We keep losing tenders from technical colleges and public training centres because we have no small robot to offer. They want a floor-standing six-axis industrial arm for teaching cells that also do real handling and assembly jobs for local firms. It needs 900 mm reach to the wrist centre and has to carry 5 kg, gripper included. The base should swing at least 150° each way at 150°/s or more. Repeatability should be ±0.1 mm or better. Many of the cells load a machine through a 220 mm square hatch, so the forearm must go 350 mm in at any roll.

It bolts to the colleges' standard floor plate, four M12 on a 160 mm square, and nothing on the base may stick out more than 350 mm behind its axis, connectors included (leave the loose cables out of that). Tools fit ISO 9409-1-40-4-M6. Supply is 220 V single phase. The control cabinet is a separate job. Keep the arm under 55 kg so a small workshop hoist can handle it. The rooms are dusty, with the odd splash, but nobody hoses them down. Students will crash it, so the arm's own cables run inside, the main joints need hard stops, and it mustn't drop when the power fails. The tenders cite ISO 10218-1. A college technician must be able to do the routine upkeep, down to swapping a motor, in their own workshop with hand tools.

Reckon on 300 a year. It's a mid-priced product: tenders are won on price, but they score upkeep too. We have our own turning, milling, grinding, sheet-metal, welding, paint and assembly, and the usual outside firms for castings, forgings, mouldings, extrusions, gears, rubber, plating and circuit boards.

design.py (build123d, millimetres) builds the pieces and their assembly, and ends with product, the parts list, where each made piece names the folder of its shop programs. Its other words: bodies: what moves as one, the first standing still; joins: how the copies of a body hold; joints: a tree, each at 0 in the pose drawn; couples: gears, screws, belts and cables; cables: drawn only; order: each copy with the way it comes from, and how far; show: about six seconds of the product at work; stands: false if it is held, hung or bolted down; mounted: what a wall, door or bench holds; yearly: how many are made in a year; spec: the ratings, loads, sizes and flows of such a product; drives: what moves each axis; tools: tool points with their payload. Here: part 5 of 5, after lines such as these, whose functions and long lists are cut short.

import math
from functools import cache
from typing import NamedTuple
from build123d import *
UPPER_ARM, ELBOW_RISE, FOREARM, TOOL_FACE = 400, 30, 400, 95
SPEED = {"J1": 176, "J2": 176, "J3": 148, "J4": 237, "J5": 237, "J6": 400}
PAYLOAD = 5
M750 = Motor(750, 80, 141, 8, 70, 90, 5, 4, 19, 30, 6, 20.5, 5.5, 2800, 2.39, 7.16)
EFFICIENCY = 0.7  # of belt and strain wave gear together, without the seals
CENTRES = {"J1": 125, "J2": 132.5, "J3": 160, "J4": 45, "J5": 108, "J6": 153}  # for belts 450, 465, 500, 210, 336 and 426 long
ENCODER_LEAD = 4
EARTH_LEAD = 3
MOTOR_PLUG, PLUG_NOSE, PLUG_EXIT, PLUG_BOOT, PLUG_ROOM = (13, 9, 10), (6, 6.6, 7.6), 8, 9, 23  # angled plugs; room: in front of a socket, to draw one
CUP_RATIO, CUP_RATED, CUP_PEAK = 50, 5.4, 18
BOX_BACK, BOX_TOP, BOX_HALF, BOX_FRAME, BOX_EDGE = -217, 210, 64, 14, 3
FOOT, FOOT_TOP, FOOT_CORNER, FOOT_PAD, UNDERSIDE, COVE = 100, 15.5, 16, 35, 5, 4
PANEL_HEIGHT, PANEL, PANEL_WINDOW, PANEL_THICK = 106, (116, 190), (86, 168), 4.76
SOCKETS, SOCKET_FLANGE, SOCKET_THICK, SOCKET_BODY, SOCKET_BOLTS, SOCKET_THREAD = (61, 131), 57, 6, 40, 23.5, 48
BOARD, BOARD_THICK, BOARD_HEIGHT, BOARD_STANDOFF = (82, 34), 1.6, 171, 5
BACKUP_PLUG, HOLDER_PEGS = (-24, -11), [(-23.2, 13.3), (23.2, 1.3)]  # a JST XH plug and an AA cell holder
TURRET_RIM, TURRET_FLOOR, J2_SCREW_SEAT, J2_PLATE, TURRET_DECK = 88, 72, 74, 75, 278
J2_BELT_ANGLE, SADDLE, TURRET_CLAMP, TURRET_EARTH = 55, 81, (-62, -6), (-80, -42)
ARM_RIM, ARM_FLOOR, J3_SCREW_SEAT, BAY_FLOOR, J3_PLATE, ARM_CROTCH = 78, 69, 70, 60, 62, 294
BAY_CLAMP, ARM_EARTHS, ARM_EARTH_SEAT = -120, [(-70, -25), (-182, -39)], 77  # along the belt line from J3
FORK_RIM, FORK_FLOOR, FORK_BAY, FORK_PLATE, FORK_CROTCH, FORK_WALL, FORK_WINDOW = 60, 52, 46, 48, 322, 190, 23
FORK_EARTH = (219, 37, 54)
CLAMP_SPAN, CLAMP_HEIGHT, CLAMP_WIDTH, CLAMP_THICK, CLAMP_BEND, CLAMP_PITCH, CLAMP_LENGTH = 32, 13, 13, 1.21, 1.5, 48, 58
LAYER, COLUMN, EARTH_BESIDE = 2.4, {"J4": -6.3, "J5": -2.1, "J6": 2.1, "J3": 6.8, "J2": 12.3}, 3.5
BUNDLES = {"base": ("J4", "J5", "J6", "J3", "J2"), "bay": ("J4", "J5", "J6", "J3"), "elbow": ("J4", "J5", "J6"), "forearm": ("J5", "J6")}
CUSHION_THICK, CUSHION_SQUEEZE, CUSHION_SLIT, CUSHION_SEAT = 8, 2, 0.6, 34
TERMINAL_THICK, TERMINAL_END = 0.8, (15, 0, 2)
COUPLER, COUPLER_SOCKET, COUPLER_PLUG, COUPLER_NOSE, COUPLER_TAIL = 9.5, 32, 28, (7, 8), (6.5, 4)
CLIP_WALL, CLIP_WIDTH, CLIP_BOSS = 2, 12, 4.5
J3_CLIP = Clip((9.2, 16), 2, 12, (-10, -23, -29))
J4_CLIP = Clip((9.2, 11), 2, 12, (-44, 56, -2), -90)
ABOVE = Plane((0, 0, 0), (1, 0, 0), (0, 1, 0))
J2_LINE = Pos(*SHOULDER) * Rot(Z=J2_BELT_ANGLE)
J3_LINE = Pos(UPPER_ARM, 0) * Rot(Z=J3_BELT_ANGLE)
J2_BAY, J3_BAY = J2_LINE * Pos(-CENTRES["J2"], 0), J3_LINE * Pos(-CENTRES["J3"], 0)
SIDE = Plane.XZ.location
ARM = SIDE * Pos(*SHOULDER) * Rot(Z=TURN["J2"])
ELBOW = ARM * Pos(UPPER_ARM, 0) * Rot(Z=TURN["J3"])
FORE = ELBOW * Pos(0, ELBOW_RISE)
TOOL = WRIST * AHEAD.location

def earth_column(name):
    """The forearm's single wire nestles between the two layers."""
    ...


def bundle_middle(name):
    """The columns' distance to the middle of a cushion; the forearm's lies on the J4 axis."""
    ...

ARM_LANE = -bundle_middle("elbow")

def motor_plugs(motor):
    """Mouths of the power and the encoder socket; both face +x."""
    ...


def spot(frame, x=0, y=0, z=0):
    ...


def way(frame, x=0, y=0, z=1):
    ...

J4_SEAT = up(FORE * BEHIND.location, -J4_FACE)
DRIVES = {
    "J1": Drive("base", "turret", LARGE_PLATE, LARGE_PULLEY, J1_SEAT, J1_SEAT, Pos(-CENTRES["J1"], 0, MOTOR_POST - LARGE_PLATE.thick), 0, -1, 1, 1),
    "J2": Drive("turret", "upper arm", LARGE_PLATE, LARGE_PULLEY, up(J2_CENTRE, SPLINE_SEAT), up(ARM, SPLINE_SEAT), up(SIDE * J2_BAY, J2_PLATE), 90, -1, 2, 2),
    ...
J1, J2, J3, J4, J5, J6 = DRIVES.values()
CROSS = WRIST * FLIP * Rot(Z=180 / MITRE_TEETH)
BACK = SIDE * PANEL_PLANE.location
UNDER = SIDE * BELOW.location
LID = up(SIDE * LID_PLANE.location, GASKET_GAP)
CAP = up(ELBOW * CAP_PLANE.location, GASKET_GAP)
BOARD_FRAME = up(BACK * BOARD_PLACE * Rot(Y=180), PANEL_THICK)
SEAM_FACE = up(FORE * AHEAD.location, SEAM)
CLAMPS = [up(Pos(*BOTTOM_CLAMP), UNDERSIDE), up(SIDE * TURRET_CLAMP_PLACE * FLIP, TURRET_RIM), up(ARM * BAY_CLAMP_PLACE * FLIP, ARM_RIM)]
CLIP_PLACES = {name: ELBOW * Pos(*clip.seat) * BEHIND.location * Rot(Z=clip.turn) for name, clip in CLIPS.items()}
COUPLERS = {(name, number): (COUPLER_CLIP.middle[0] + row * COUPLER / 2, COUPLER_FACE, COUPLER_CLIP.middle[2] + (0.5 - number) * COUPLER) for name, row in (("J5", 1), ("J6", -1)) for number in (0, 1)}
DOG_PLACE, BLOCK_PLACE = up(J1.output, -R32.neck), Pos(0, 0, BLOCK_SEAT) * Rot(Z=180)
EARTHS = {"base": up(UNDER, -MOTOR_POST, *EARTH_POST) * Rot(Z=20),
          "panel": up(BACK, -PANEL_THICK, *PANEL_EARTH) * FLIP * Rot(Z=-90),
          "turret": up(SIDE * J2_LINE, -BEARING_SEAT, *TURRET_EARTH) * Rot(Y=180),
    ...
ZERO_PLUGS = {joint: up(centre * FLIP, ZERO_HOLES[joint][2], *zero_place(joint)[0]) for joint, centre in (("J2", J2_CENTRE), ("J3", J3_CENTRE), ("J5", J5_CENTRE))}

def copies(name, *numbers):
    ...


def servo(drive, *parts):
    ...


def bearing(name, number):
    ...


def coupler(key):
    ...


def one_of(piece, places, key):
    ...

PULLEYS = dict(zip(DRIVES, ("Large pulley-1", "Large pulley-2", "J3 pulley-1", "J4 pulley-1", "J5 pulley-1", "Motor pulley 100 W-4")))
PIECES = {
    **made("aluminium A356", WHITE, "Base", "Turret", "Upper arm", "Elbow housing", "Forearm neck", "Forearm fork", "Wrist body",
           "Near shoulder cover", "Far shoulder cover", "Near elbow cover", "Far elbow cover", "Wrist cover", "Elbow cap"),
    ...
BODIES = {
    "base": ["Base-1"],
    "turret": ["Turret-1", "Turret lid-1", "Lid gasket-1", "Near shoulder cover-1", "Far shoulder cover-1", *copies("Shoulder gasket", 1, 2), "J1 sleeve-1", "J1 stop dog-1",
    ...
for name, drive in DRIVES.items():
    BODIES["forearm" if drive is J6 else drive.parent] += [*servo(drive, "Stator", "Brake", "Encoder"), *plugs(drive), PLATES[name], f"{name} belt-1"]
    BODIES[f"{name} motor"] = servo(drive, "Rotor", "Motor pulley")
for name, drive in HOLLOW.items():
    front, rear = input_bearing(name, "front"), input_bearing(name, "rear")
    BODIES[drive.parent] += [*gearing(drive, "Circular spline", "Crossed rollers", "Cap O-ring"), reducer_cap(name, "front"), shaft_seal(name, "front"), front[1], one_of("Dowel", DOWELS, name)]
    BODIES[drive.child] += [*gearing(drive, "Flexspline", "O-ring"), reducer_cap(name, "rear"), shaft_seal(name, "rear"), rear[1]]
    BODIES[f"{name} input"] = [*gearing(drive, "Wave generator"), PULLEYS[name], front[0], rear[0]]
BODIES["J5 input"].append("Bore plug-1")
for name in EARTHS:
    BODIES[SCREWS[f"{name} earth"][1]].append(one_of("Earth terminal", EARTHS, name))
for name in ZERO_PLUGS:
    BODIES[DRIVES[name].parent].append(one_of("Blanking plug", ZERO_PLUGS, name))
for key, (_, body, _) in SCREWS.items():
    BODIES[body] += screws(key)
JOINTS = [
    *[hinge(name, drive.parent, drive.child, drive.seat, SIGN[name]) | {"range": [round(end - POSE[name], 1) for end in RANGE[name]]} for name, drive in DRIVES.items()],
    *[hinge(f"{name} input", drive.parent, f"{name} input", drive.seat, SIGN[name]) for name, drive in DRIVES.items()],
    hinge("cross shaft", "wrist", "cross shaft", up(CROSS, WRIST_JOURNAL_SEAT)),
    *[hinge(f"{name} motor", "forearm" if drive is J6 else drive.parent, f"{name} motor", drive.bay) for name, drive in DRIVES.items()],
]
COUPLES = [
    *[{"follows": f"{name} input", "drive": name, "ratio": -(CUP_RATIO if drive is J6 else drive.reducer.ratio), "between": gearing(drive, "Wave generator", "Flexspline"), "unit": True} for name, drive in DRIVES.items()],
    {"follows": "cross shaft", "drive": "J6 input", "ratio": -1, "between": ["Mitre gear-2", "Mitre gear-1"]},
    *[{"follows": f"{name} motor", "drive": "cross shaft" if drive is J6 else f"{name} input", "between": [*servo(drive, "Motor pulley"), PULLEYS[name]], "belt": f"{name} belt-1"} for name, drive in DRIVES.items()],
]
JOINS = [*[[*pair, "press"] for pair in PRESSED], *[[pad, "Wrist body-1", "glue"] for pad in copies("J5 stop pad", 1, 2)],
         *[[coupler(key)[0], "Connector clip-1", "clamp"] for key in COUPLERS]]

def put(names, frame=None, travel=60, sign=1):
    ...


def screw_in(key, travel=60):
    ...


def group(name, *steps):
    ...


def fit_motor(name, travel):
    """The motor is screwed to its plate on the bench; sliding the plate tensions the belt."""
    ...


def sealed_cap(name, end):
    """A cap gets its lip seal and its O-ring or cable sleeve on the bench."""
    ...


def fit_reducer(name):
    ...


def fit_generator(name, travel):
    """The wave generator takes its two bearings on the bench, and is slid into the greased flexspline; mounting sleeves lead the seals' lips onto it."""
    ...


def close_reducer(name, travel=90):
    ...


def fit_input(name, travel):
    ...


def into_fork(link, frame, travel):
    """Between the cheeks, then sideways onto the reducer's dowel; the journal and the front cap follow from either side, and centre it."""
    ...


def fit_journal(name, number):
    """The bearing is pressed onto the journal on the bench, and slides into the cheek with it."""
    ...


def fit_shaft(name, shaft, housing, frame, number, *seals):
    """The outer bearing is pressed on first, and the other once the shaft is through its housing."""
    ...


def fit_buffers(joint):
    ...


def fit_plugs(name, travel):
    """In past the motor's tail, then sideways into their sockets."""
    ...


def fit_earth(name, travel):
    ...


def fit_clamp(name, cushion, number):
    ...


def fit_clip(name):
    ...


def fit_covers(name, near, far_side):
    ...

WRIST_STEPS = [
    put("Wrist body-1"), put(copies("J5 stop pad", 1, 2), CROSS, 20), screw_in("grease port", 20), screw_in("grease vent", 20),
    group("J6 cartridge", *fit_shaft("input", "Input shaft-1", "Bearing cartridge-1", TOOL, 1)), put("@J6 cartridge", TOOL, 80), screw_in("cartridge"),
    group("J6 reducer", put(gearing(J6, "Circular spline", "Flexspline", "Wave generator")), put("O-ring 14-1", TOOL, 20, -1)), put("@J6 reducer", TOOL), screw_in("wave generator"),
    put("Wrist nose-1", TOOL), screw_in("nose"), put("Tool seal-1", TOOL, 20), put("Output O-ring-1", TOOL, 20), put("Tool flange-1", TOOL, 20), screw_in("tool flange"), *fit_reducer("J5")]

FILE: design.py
# The leads of J5 and J6 and the forearm's earth wire come made and tested. They are laid in the cushion and coiled in the neck, and their plugs pass the J4 sleeve one at a time.
FOREARM_STEPS = [
    put("Forearm fork-1"), group("wrist", *WRIST_STEPS), into_fork("wrist", FORE, 120),
    group("cross drive", *fit_shaft("cross", "Cross shaft-1", "Wrist journal-1", CROSS, 2, "Cross shaft seal-1"), put(bearing("6808", 1), CROSS, 60, -1)),
    put("@cross drive", CROSS, 90), screw_in("J5 journal"), put("Stop pin-1", CROSS, 40), put(PULLEYS["J6"], CROSS, 30), screw_in("cross pulley", 20),
    *close_reducer("J5"), *fit_input("J5", 140), *fit_motor("J6", 140), fit_plugs("J5", 50), fit_plugs("J6", 50), *fit_earth("forearm", 30),
    put("Forearm cushion-1", J4_SEAT, 20), group("neck", put("Forearm neck-1"), put("Dowel-1", SEAM_FACE, 20)), put("@neck", J4_SEAT, 30), screw_in("seam", 110), *fit_reducer("J4"),
    group("housing", put("Elbow housing-1"), sealed_cap("J4", "front"), {"put": ["@J4 front cap"], "path": [way(ELBOW, -15, 0, 0), way(ELBOW, 0, 2, -6), way(ELBOW, -160, 0, 0)]}),
    *fit_generator("J4", 90), put("@housing", J4_SEAT, 80), *fit_input("J4", 180), *fit_reducer("J3")]
# To change J4's belt, the four connectors are parted, and the wrist lead clip and the forearm's earth screw undone: the belt then passes over the loose ends.
ELBOW_WIRING = [
    fit_plugs("J4", 50), *fit_earth("elbow", 60), *fit_earth("elbow onward", 60), *fit_clip("Cable clip"), *fit_clip("Wrist lead clip"),
    group("connectors", put("Connector clip-1"), *[put(coupler(key), ELBOW * ABOVE.location, 70) for key in COUPLERS]), put("@connectors", CLIP_PLACES["Connector clip"]), screw_in("Connector clip")]
# The main harness is made and tested on the bench. Its plugs pass the J1 sleeve and both journals one at a time before the cushions go on; it has no step here
ORDER = [
    put("Base-1"), screw_in("gauge port", 20), *fit_earth("base", 200), put("Dowel-2", Location(), 30), put("J1 stop block-1", Location(), 30), put(copies("J1 stop pad", 1, 2), Location(), 30), screw_in("J1 pads"),
    put("J1 ring-1", Location(), 30),
    group("turret", put("Turret-1"), *fit_buffers("J2"), *fit_reducer("J1"), put("J1 stop dog-1", DOG_PLACE, 30), screw_in("J1 dog"), *close_reducer("J1")),
    put("@turret", Location(), 100), *fit_input("J1", 240),
    group("upper arm", put("Upper arm-1"), *fit_buffers("J3"), *fit_reducer("J2")), into_fork("upper arm", SIDE * J2_LINE, 200),
    *fit_journal("J2", 1), *close_reducer("J2"), *fit_input("J2", 180),
    group("forearm", *FOREARM_STEPS), into_fork("forearm", ARM, 200), *fit_journal("J3", 2), *close_reducer("J3"), *fit_input("J3", 160),
    fit_plugs("J1", 60), fit_plugs("J2", 50), fit_plugs("J3", 50), *fit_earth("turret", 30), *fit_earth("upper arm", 30), *fit_earth("upper arm onward", 30), *ELBOW_WIRING,
    *fit_clamp("turret", "Base cushion-2", 2), *fit_clamp("bay", "Bay cushion-1", 3),
    group("bottom", put("Bottom plate-1"), *fit_clamp("base", "Base cushion-1", 1), put(copies("Lock nut M4", 1, 2), CLAMPS[0], 20)), put("@bottom", UNDER, 40), screw_in("bottom"),
    group("panel", put("Connector plate-1"), put(copies("Socket", 1, 2), BACK), screw_in("sockets"), *fit_earth("panel", 20),
          put(copies("Standoff", 1, 2, 3, 4), BOARD_FRAME, 20), put("Battery board-1", BOARD_FRAME, 20), screw_in("board")),
    put("Panel gasket-1", BACK, 20), put("@panel", BACK), screw_in("panel"), put(copies("Plug", 1, 2), BACK, 30),
    *[put(one_of("Blanking plug", ZERO_PLUGS, joint), place, 20) for joint, place in ZERO_PLUGS.items()],
    put("Lid gasket-1", LID, 15), put("Turret lid-1", LID, 15), screw_in("lid", 15), put("Cap gasket-1", CAP, 20), put("Elbow cap-1", CAP, 30), screw_in("cap"),
    *fit_covers("shoulder", "Near shoulder cover-1", "Far shoulder cover-1"), *fit_covers("elbow", "Near elbow cover-1", "Far elbow cover-1"), *fit_covers("wrist", "Wrist cover-1", "Wrist cover-2"),
]


# ---------------------------------------------------------------- harness
def route(body, frame, *corners, across=(0, 1, 0)):
    """Stations (body, point, heading, across) of a line through corners (x, y, z, bend radius); across holds at its end."""
    points = [(frame * Pos(*corner[:3])).position for corner in corners]
    headings = [(b - a).normalized() for a, b in zip(points, points[1:])]
    side = Vector(way(frame, *across))
    stations = [(body, points[-1], headings[-1], side)]
    for point, corner, before, after in list(zip(points[1:], corners[1:], headings, headings[1:]))[::-1]:
        angle = before.get_angle(after)
        run = corner[3] * math.tan(math.radians(angle / 2))
        stations.append((body, point + after * run, after, side))
        side = side.rotate(Axis((0, 0, 0), before.cross(after)), -angle)
        stations.append((body, point - before * run, before, side))
    return [(body, points[0], headings[0], side), *stations[::-1]]


def shifted(stations, sideways, outward):
    return [(body, point + side * sideways + heading.cross(side) * outward, heading, side) for body, point, heading, side in stations]


def backward(stations):
    return [(body, point, -heading, side) for body, point, heading, side in stations[::-1]]


def cable(d, finish, stations):
    kept = stations[:1] + [station for station, after in zip(stations[1:], stations[2:]) if min((station[1] - other[1]).length for other in (after, stations[0])) > 1] + stations[-1:]
    return {"d": d, "finish": finish, "through": [[body, [round(v, 2) for v in point], [round(v, 4) for v in heading]] for body, point, heading, _ in kept]}


SOCKET_BACK, FLOOR_RUN, TURRET_RUN, ARM_RUN = BOX_BACK + 14, UNDERSIDE + CLAMP_HEIGHT / 2, -TURRET_RIM - CLAMP_HEIGHT / 2, -ARM_RIM - CLAMP_HEIGHT / 2
BOARD_TOP, WIRE_RUN = BOX_BACK + PANEL_THICK + BOARD_STANDOFF + BOARD_THICK, SOCKET_BACK + 11.5
BASE_LANE, TURRET_LANE = -bundle_middle("base"), TURRET_CLAMP[1] - bundle_middle("base")
ARM_LINE, PAST_CLAMP, CLIP_RUN = ARM * J3_LINE, CUSHION_THICK / 2, J3_CLIP.seat[2]
J3_LOOP, J3_LOOP_BEND = [(28, 28), (28, 66), (J3_CLIP.middle[0], 66)], 18  # the slack along the elbow housing's far wall
COIL_Y, COIL_Z, COIL_BEND = 33, 38, 15.5  # the slack in the forearm's neck, a turn and a half about J4; its corners are (x, side along Y, side along Z)
J4_COIL = [(140, 0, 0), (140, 0, 1), (141, -1, 1), (144, -1, -1), (147, 1, -1), (151, 1, 1), (154, -1, 1), (157, -1, -1), (157, 0, -1), (157, 0, 0)]
J4_LANE = J4_CLIP.middle[0] - 1.25, J4_CLIP.middle[1]
# The cables are torsion-rated robot cable, for +-360 degrees a metre. They are gripped on both sides of every joint, lie untied and greased between the grips,
# and are laid without twist at mid travel. Least free length, and twist: J1 630 mm, +-280 a metre; J2 460, +-220; J3 330, +-260; J4 640, +-275.
# The arch in the base lets the connector plate come out.
BASE_ARCH, J1_LOOP = [(-67, FLOOR_RUN), (-67, 100), (-25, 100), (-25, FLOOR_RUN)], [(56, FLOOR_RUN), (56, 54), (-6, 54), (-6, 96), (56, 96), (56, 138), (0, 138)]
IN_BASE = route("base", SIDE, (-150, FLOOR_RUN, BASE_LANE), *[(x, y, BASE_LANE, 20) for x, y in BASE_ARCH + J1_LOOP], (0, 162, BASE_LANE), across=(0, 0, 1))
TO_TURRET_CLAMP = route("turret", SIDE * J2_BAY, (-73.4, -22.7, BASE_LANE), (-51.4, -7.3, BASE_LANE, 32), (-48.5, 10, -40, 32), (-48.5, 10, TURRET_RUN, 21), (-10, 10, TURRET_RUN, 80),
                        (50, TURRET_LANE, TURRET_RUN, 80), (CENTRES["J2"] + TURRET_CLAMP[0] + PAST_CLAMP, TURRET_LANE, TURRET_RUN))

TO_J2 = route("turret", SIDE * J2_LINE, (-54, TURRET_LANE, TURRET_RUN), (-46, TURRET_LANE, TURRET_RUN, 40), (-26, 0, TURRET_RUN, 30), (0, 0, TURRET_RUN, 19), (0, 0, -70))
TO_BAY_CLAMP = route("upper arm", ARM_LINE, (*spot(J3_LINE.inverse(), 0, 0, -28),), (*spot(J3_LINE.inverse(), 0, 0, -8), 19), (*spot(J3_LINE.inverse(), 90, 12, -8), 80), (-252, ARM_LANE, -8, 60),
                     (-197, ARM_LANE, -8, 30), (-197, ARM_LANE, ARM_RUN + 2, 17.5), (-150, ARM_LANE, ARM_RUN, 200), (BAY_CLAMP + PAST_CLAMP, ARM_LANE, ARM_RUN))
TO_J3 = route("upper arm", ARM_LINE, (BAY_CLAMP, ARM_LANE, ARM_RUN), (-62, ARM_LANE, ARM_RUN, 200), (2, ARM_LANE, ARM_RUN - 2.5, 15.5), (2, ARM_LANE, -69))[1:]
TO_CLIP = shifted(route("elbow", ELBOW, (0, 0, -48), (0, 0, CLIP_RUN, 16), *[(x, y, CLIP_RUN, J3_LOOP_BEND) for x, y in J3_LOOP],
                        (J3_CLIP.middle[0], J3_CLIP.middle[1] - CLIP_WIDTH / 2, CLIP_RUN), across=(1, 0, 0)), ARM_LANE, 0)
TO_J4 = backward(route("elbow", ELBOW, (45, ELBOW_RISE, 0), (25, ELBOW_RISE, 0, 40), (*J4_LANE, 25.5, COIL_BEND), (*J4_LANE, J4_CLIP.middle[2] - CLIP_WIDTH / 2), across=(-1, 0, 0)))
IN_FOREARM = route("forearm", FORE, (120, 0, 0), *[(x, y * COIL_Y, z * COIL_Z, COIL_BEND) for x, y, z in J4_COIL], (FORK_WALL + 2, 0, 0), across=(0, 0, 1))
MAIN = IN_BASE + TO_TURRET_CLAMP + TO_J2 + TO_BAY_CLAMP
TRUNK = {"J2": IN_BASE + TO_TURRET_CLAMP, "J3": MAIN, **dict.fromkeys(BUNDLES["elbow"], MAIN + TO_J3 + TO_CLIP)}


def branch(station, frame, ahead, *corners):
    """Leaves the bundle at a station; ahead is the distance to the first corner, and its radius."""
    body, point, heading, _ = station
    start, turn = (spot(frame.inverse(), *p) for p in (point, point + heading * ahead[0]))
    return route(body, frame, start, (*turn, ahead[1]), *corners)


def plug_boot(frame, drive, number):
    x, y, z = motor_plugs(drive.motor)[number]
    return spot(frame.inverse() * drive.servo, x + PLUG_EXIT, y, z + drive.lead * PLUG_BOOT)


def last_stretch(name, number, station):
    """From the last clamp into the motor's power (0) or encoder plug (1)."""
    frame = {"J2": SIDE * J2_LINE, "J3": ARM_LINE, "J4": ELBOW}.get(name, FORE)
    (x, y, z), (u, v, w) = plug_boot(frame, DRIVES[name], number), spot(frame.inverse(), *station[1])
    return branch(station, frame, *{
        "J2": [(17.5, 17.4), (u + 17.5, v + 34.4, w, 17.4), (x, y, w, 17)],
        "J3": [(15.4, 15.3), (u + 15.4, v + 35.5, w + 2, 15.3), (x, y, w + 3, 15.6)],
        "J4": [(7 + 7 * number, 12.5), *[(along, -50 + 10 * number, z, 12.5) for along in (-21 - 25 * number, x - 13)], (x - 13, y, z, 12.5)],
        "J5": [(16 - 4 * number, 12.5), (219 - 5 * number, y + 5 * number, w, 12.5), (x, y, 12 - 16 * number, 12.5)],
        "J6": [(12 + 4 * number, 12.5), (214 + 5 * number, y - 5 + 5 * number, w, 12.5), (x, y, 16 * number - 12, 12.5)]}[name], (x, y, z))


def to_coupler(name, number, station):
    """From the cable clip round into the connector's socket."""
    (x, y, z), drop = COUPLERS[name, number], 19.4 + COLUMN[name]
    return branch(station, ELBOW, (drop, 12.5), (x, J3_CLIP.middle[1] - CLIP_WIDTH / 2 - drop, z, 12.5), (x, y - COUPLER_SOCKET, z))


def wrist_lead(name, number, layer):
    """From the connector's plug through J4 to the motor."""
    (x, y, z), run = COUPLERS[name, number], shifted(TO_J4 + IN_FOREARM, COLUMN[name], layer)
    u, v, w = spot(ELBOW.inverse(), *run[0][1])
    return route("elbow", ELBOW, (x, y + COUPLER_PLUG, z), (x, y + COUPLER_PLUG + 6, z, 40), (u, v, z, 12), (u, v, w)) + run + last_stretch(name, number, run[-1])


def from_socket(height, column, layer, bend):
    z, low = column + BASE_LANE, FLOOR_RUN - layer
    return route("base", SIDE, (SOCKET_BACK, height, z), (bend, height, z, 17.5), (bend, low, z, 17.5), (bend + 18, low, z))[:-1]


def motor_cables(name, number):
    """One cable from the base's socket to the motor; for J5 and J6, one on each side of its connector in the elbow."""
    layer, height, bend = LAYER * (1 - 2 * number), SOCKETS[number], SOCKET_BACK + 18 + 7 * number
    if name == "J1":  # a loop of its own beside the bundle
        x, y, z = plug_boot(SIDE, J1, number)
        side, low = math.copysign(1, z), FLOOR_RUN - 1
        corners = (bend, height - 3, z), (bend, low, 40 * side), (-66, low, 40 * side), (-14, low, 58 * side), (-14, low, z), (x, low, z)
        lengths = [route("base", SIDE, (SOCKET_BACK, height - 3, z), *[(*corner, 3 * M750.lead) for corner in corners], (x, y, z))]
    else:
        trunk = from_socket(height, COLUMN[name], layer, bend) + shifted(TRUNK[name], COLUMN[name], layer)
        lengths = [trunk + to_coupler(name, number, trunk[-1]), wrist_lead(name, number, layer)] if (name, number) in COUPLERS else [trunk + last_stretch(name, number, trunk[-1])]
    return [cable(ENCODER_LEAD if number else DRIVES[name].motor.lead, "#2c8a4a plastic" if number else "#e07818 plastic", stations) for stations in lengths]


def terminal(frame, name, run):
    """The corner in front of a link's ring terminal, and the mouth of its barrel."""
    x, y, z = TERMINAL_END
    return (*spot(frame.inverse() * EARTHS[name], x + run, y, z), 9.5), spot(frame.inverse() * EARTHS[name], x, y, z)


def earth_wires():
    """The socket has a wire to the base, its plate, the turret and the upper arm; from there one goes on to the elbow, and from that one to the forearm."""
    column, layer, pole = earth_column("base"), EARTH_LEAD / 2, SOCKETS[0] + 12
    turret, arm = (from_socket(SOCKETS[0] + LAYER - at, column, at, SOCKET_BACK + 21 - at) + shifted(trunk, column, at)
                   for at, trunk in ((layer, IN_BASE + TO_TURRET_CLAMP[:7]), (-layer, MAIN)))
    elbow = shifted(TO_BAY_CLAMP[-1:] + TO_J3 + TO_CLIP, column, layer)
    forearm = shifted(TO_J4 + IN_FOREARM, earth_column("forearm"), 0)
    lane, (x, y, z) = (ARM_LANE + column, ARM_RUN + layer), spot(ELBOW.inverse(), *forearm[0][1])
    ends = {"base": [(-189, 110, 36, 9.5), (-189, pole, 12, 9.5), (SOCKET_BACK, pole, 12)], "panel": [(-189, 123, -36, 9.5), (-189, pole, -12, 9.5), (SOCKET_BACK, pole, -12)]}
    return [arm + branch(arm[-1], ARM_LINE, (8, 9.5), *terminal(ARM_LINE, "upper arm", 7)),
            turret + branch(turret[-1], SIDE * J2_BAY, (8, 9.5), *terminal(SIDE * J2_BAY, "turret", 12)),
            route("upper arm", ARM_LINE, *terminal(ARM_LINE, "upper arm onward", 8)[::-1], (-141, *lane, 9.5), (BAY_CLAMP, *lane)) + elbow
            + branch(elbow[-1], ELBOW, (7, 9.5), (-46, -44, -13, 9.5), *terminal(ELBOW, "elbow", 6)),
            route("elbow", ELBOW, *terminal(ELBOW, "elbow onward", 4)[::-1], (x, y, z - 4, 9.5), (x, y, z)) + forearm
            + branch(forearm[-1], FORE, (25, 9.5), (FORK_EARTH[0], 12, 22, 9.5), *terminal(FORE, "forearm", 10)),
            *[route("base", SIDE, *terminal(SIDE, name, 17 if name == "base" else 12)[::-1], *corners) for name, corners in ends.items()]]


BACKUP_START = (BOARD_TOP, BOARD_HEIGHT + BACKUP_PLUG[1], -BACKUP_PLUG[0])
BACKUP_LEAD = route("base", SIDE, BACKUP_START, (WIRE_RUN, *BACKUP_START[1:], 11), (WIRE_RUN, SOCKETS[1] + 6, 15, 11), (SOCKET_BACK, SOCKETS[1] + 6, 15))

# Supply rails, all from the controller's cabinet through the two plugs:
#   motor phases, 220 V PWM from six servo drives behind a 16 A breaker, a mains filter and two stop contactors; power plug (lower)
#     each drive trips on its motor's overload; J1 and J2 take two poles a phase
#   protective earth, 1.5 mm2, to a screw of its own on the base, the connector plate and every link that carries a motor; each motor also has its earth core
#   24 V 2 A for the brakes, each on its own pole of the power plug, with two common returns; each has a relay and an 82 V varistor in the cabinet, and no diode
#   5 V 0.1 A for each encoder, from its drive; signal plug (upper)
#   3.6 V, under 1 mA, keeps the encoders' turn counts; from the cell on the battery board, whose capacitor bridges a cell change with both plugs out
# Axis   drive, rated / peak   brake    power cable (U V W, earth, brake pair)   encoder cable (5 V, data and backup pairs)
# J1, J2  750 W, 4.2 / 12.6 A   0.42 A   dia 5.5, 4 x 0.75 + 2 x 0.25 mm2         dia 4, 6 x 0.14 mm2, screened
# J3      400 W, 2.6 / 7.8 A    0.3 A    dia 5, 4 x 0.5 + 2 x 0.25 mm2            the same
# J4-J6   100 W, 1 / 3 A        0.25 A   dia 4, 4 x 0.25 + 2 x 0.14 mm2           the same
# The two-channel stop button and guard switch on the cabinet open both contactors and drop the brakes.
# A hand-held 24 V box, with a hold-to-run button for each axis, plugs in in place of the power cable and lifts one brake at a time.
CABLES = [
    *[length for name in DRIVES for number in (0, 1) for length in motor_cables(name, number)],
    *[cable(EARTH_LEAD, "#b8c020 plastic", stations) for stations in earth_wires()],
    cable(3, "black plastic", BACKUP_LEAD),  # encoder backup, 2 cores
]

product = {
    "name": "Six-axis industrial arm, 900 mm, 5 kg",
    "yearly": 300,
    "pieces": PIECES,
    "bodies": BODIES,
    "joins": JOINS,
    "joints": JOINTS,
    "couples": COUPLES,
    "drives": [{"joint": name, "by": servo(drive, "Stator", "Rotor"), "speed": SPEED[name], "brake": True}
               | ({"rated": CUP_RATED, "peak": CUP_PEAK, "with": "J5"} if drive is J6 else
                  {"rated": min(drive.reducer.rated, math.floor(EFFICIENCY * drive.reducer.ratio * (drive.motor.rated - drive.reducer.drag))), "peak": drive.reducer.peak}) for name, drive in DRIVES.items()],
    "tools": [{"on": "Tool flange-1", "at": spot(TOOL, z=TOOL_FACE), "payload_kg": PAYLOAD}],
    "cables": CABLES,
    "order": ORDER,
    "show": [
        {"move": {"J1": -90, "J2": -60, "J3": 20, "J5": 34}, "seconds": 1.2},
        {"move": {"J2": -80, "J3": 22, "J5": 52, "J6": 90}, "seconds": 0.7},
        {"move": {"J2": -35, "J3": 30, "J5": 0}, "seconds": 0.8},
        {"move": {"J1": 90, "J3": 50, "J4": 90, "J5": 130, "J6": -100}, "seconds": 1.5},
        {"move": {"J2": -80, "J3": 22, "J4": 0, "J5": 52}, "seconds": 1},
        {"move": {"J1": 0, "J2": 0, "J3": 0, "J5": 0, "J6": 0}, "seconds": 1.2}],
    "stands": False,
    "mounted": ["Base-1"],
    "spec": {"grams": 45000, "volts": 220, "mates": [["Tool flange-1", "PCD 40"], ["Base-1", "holes 160"]]},
}
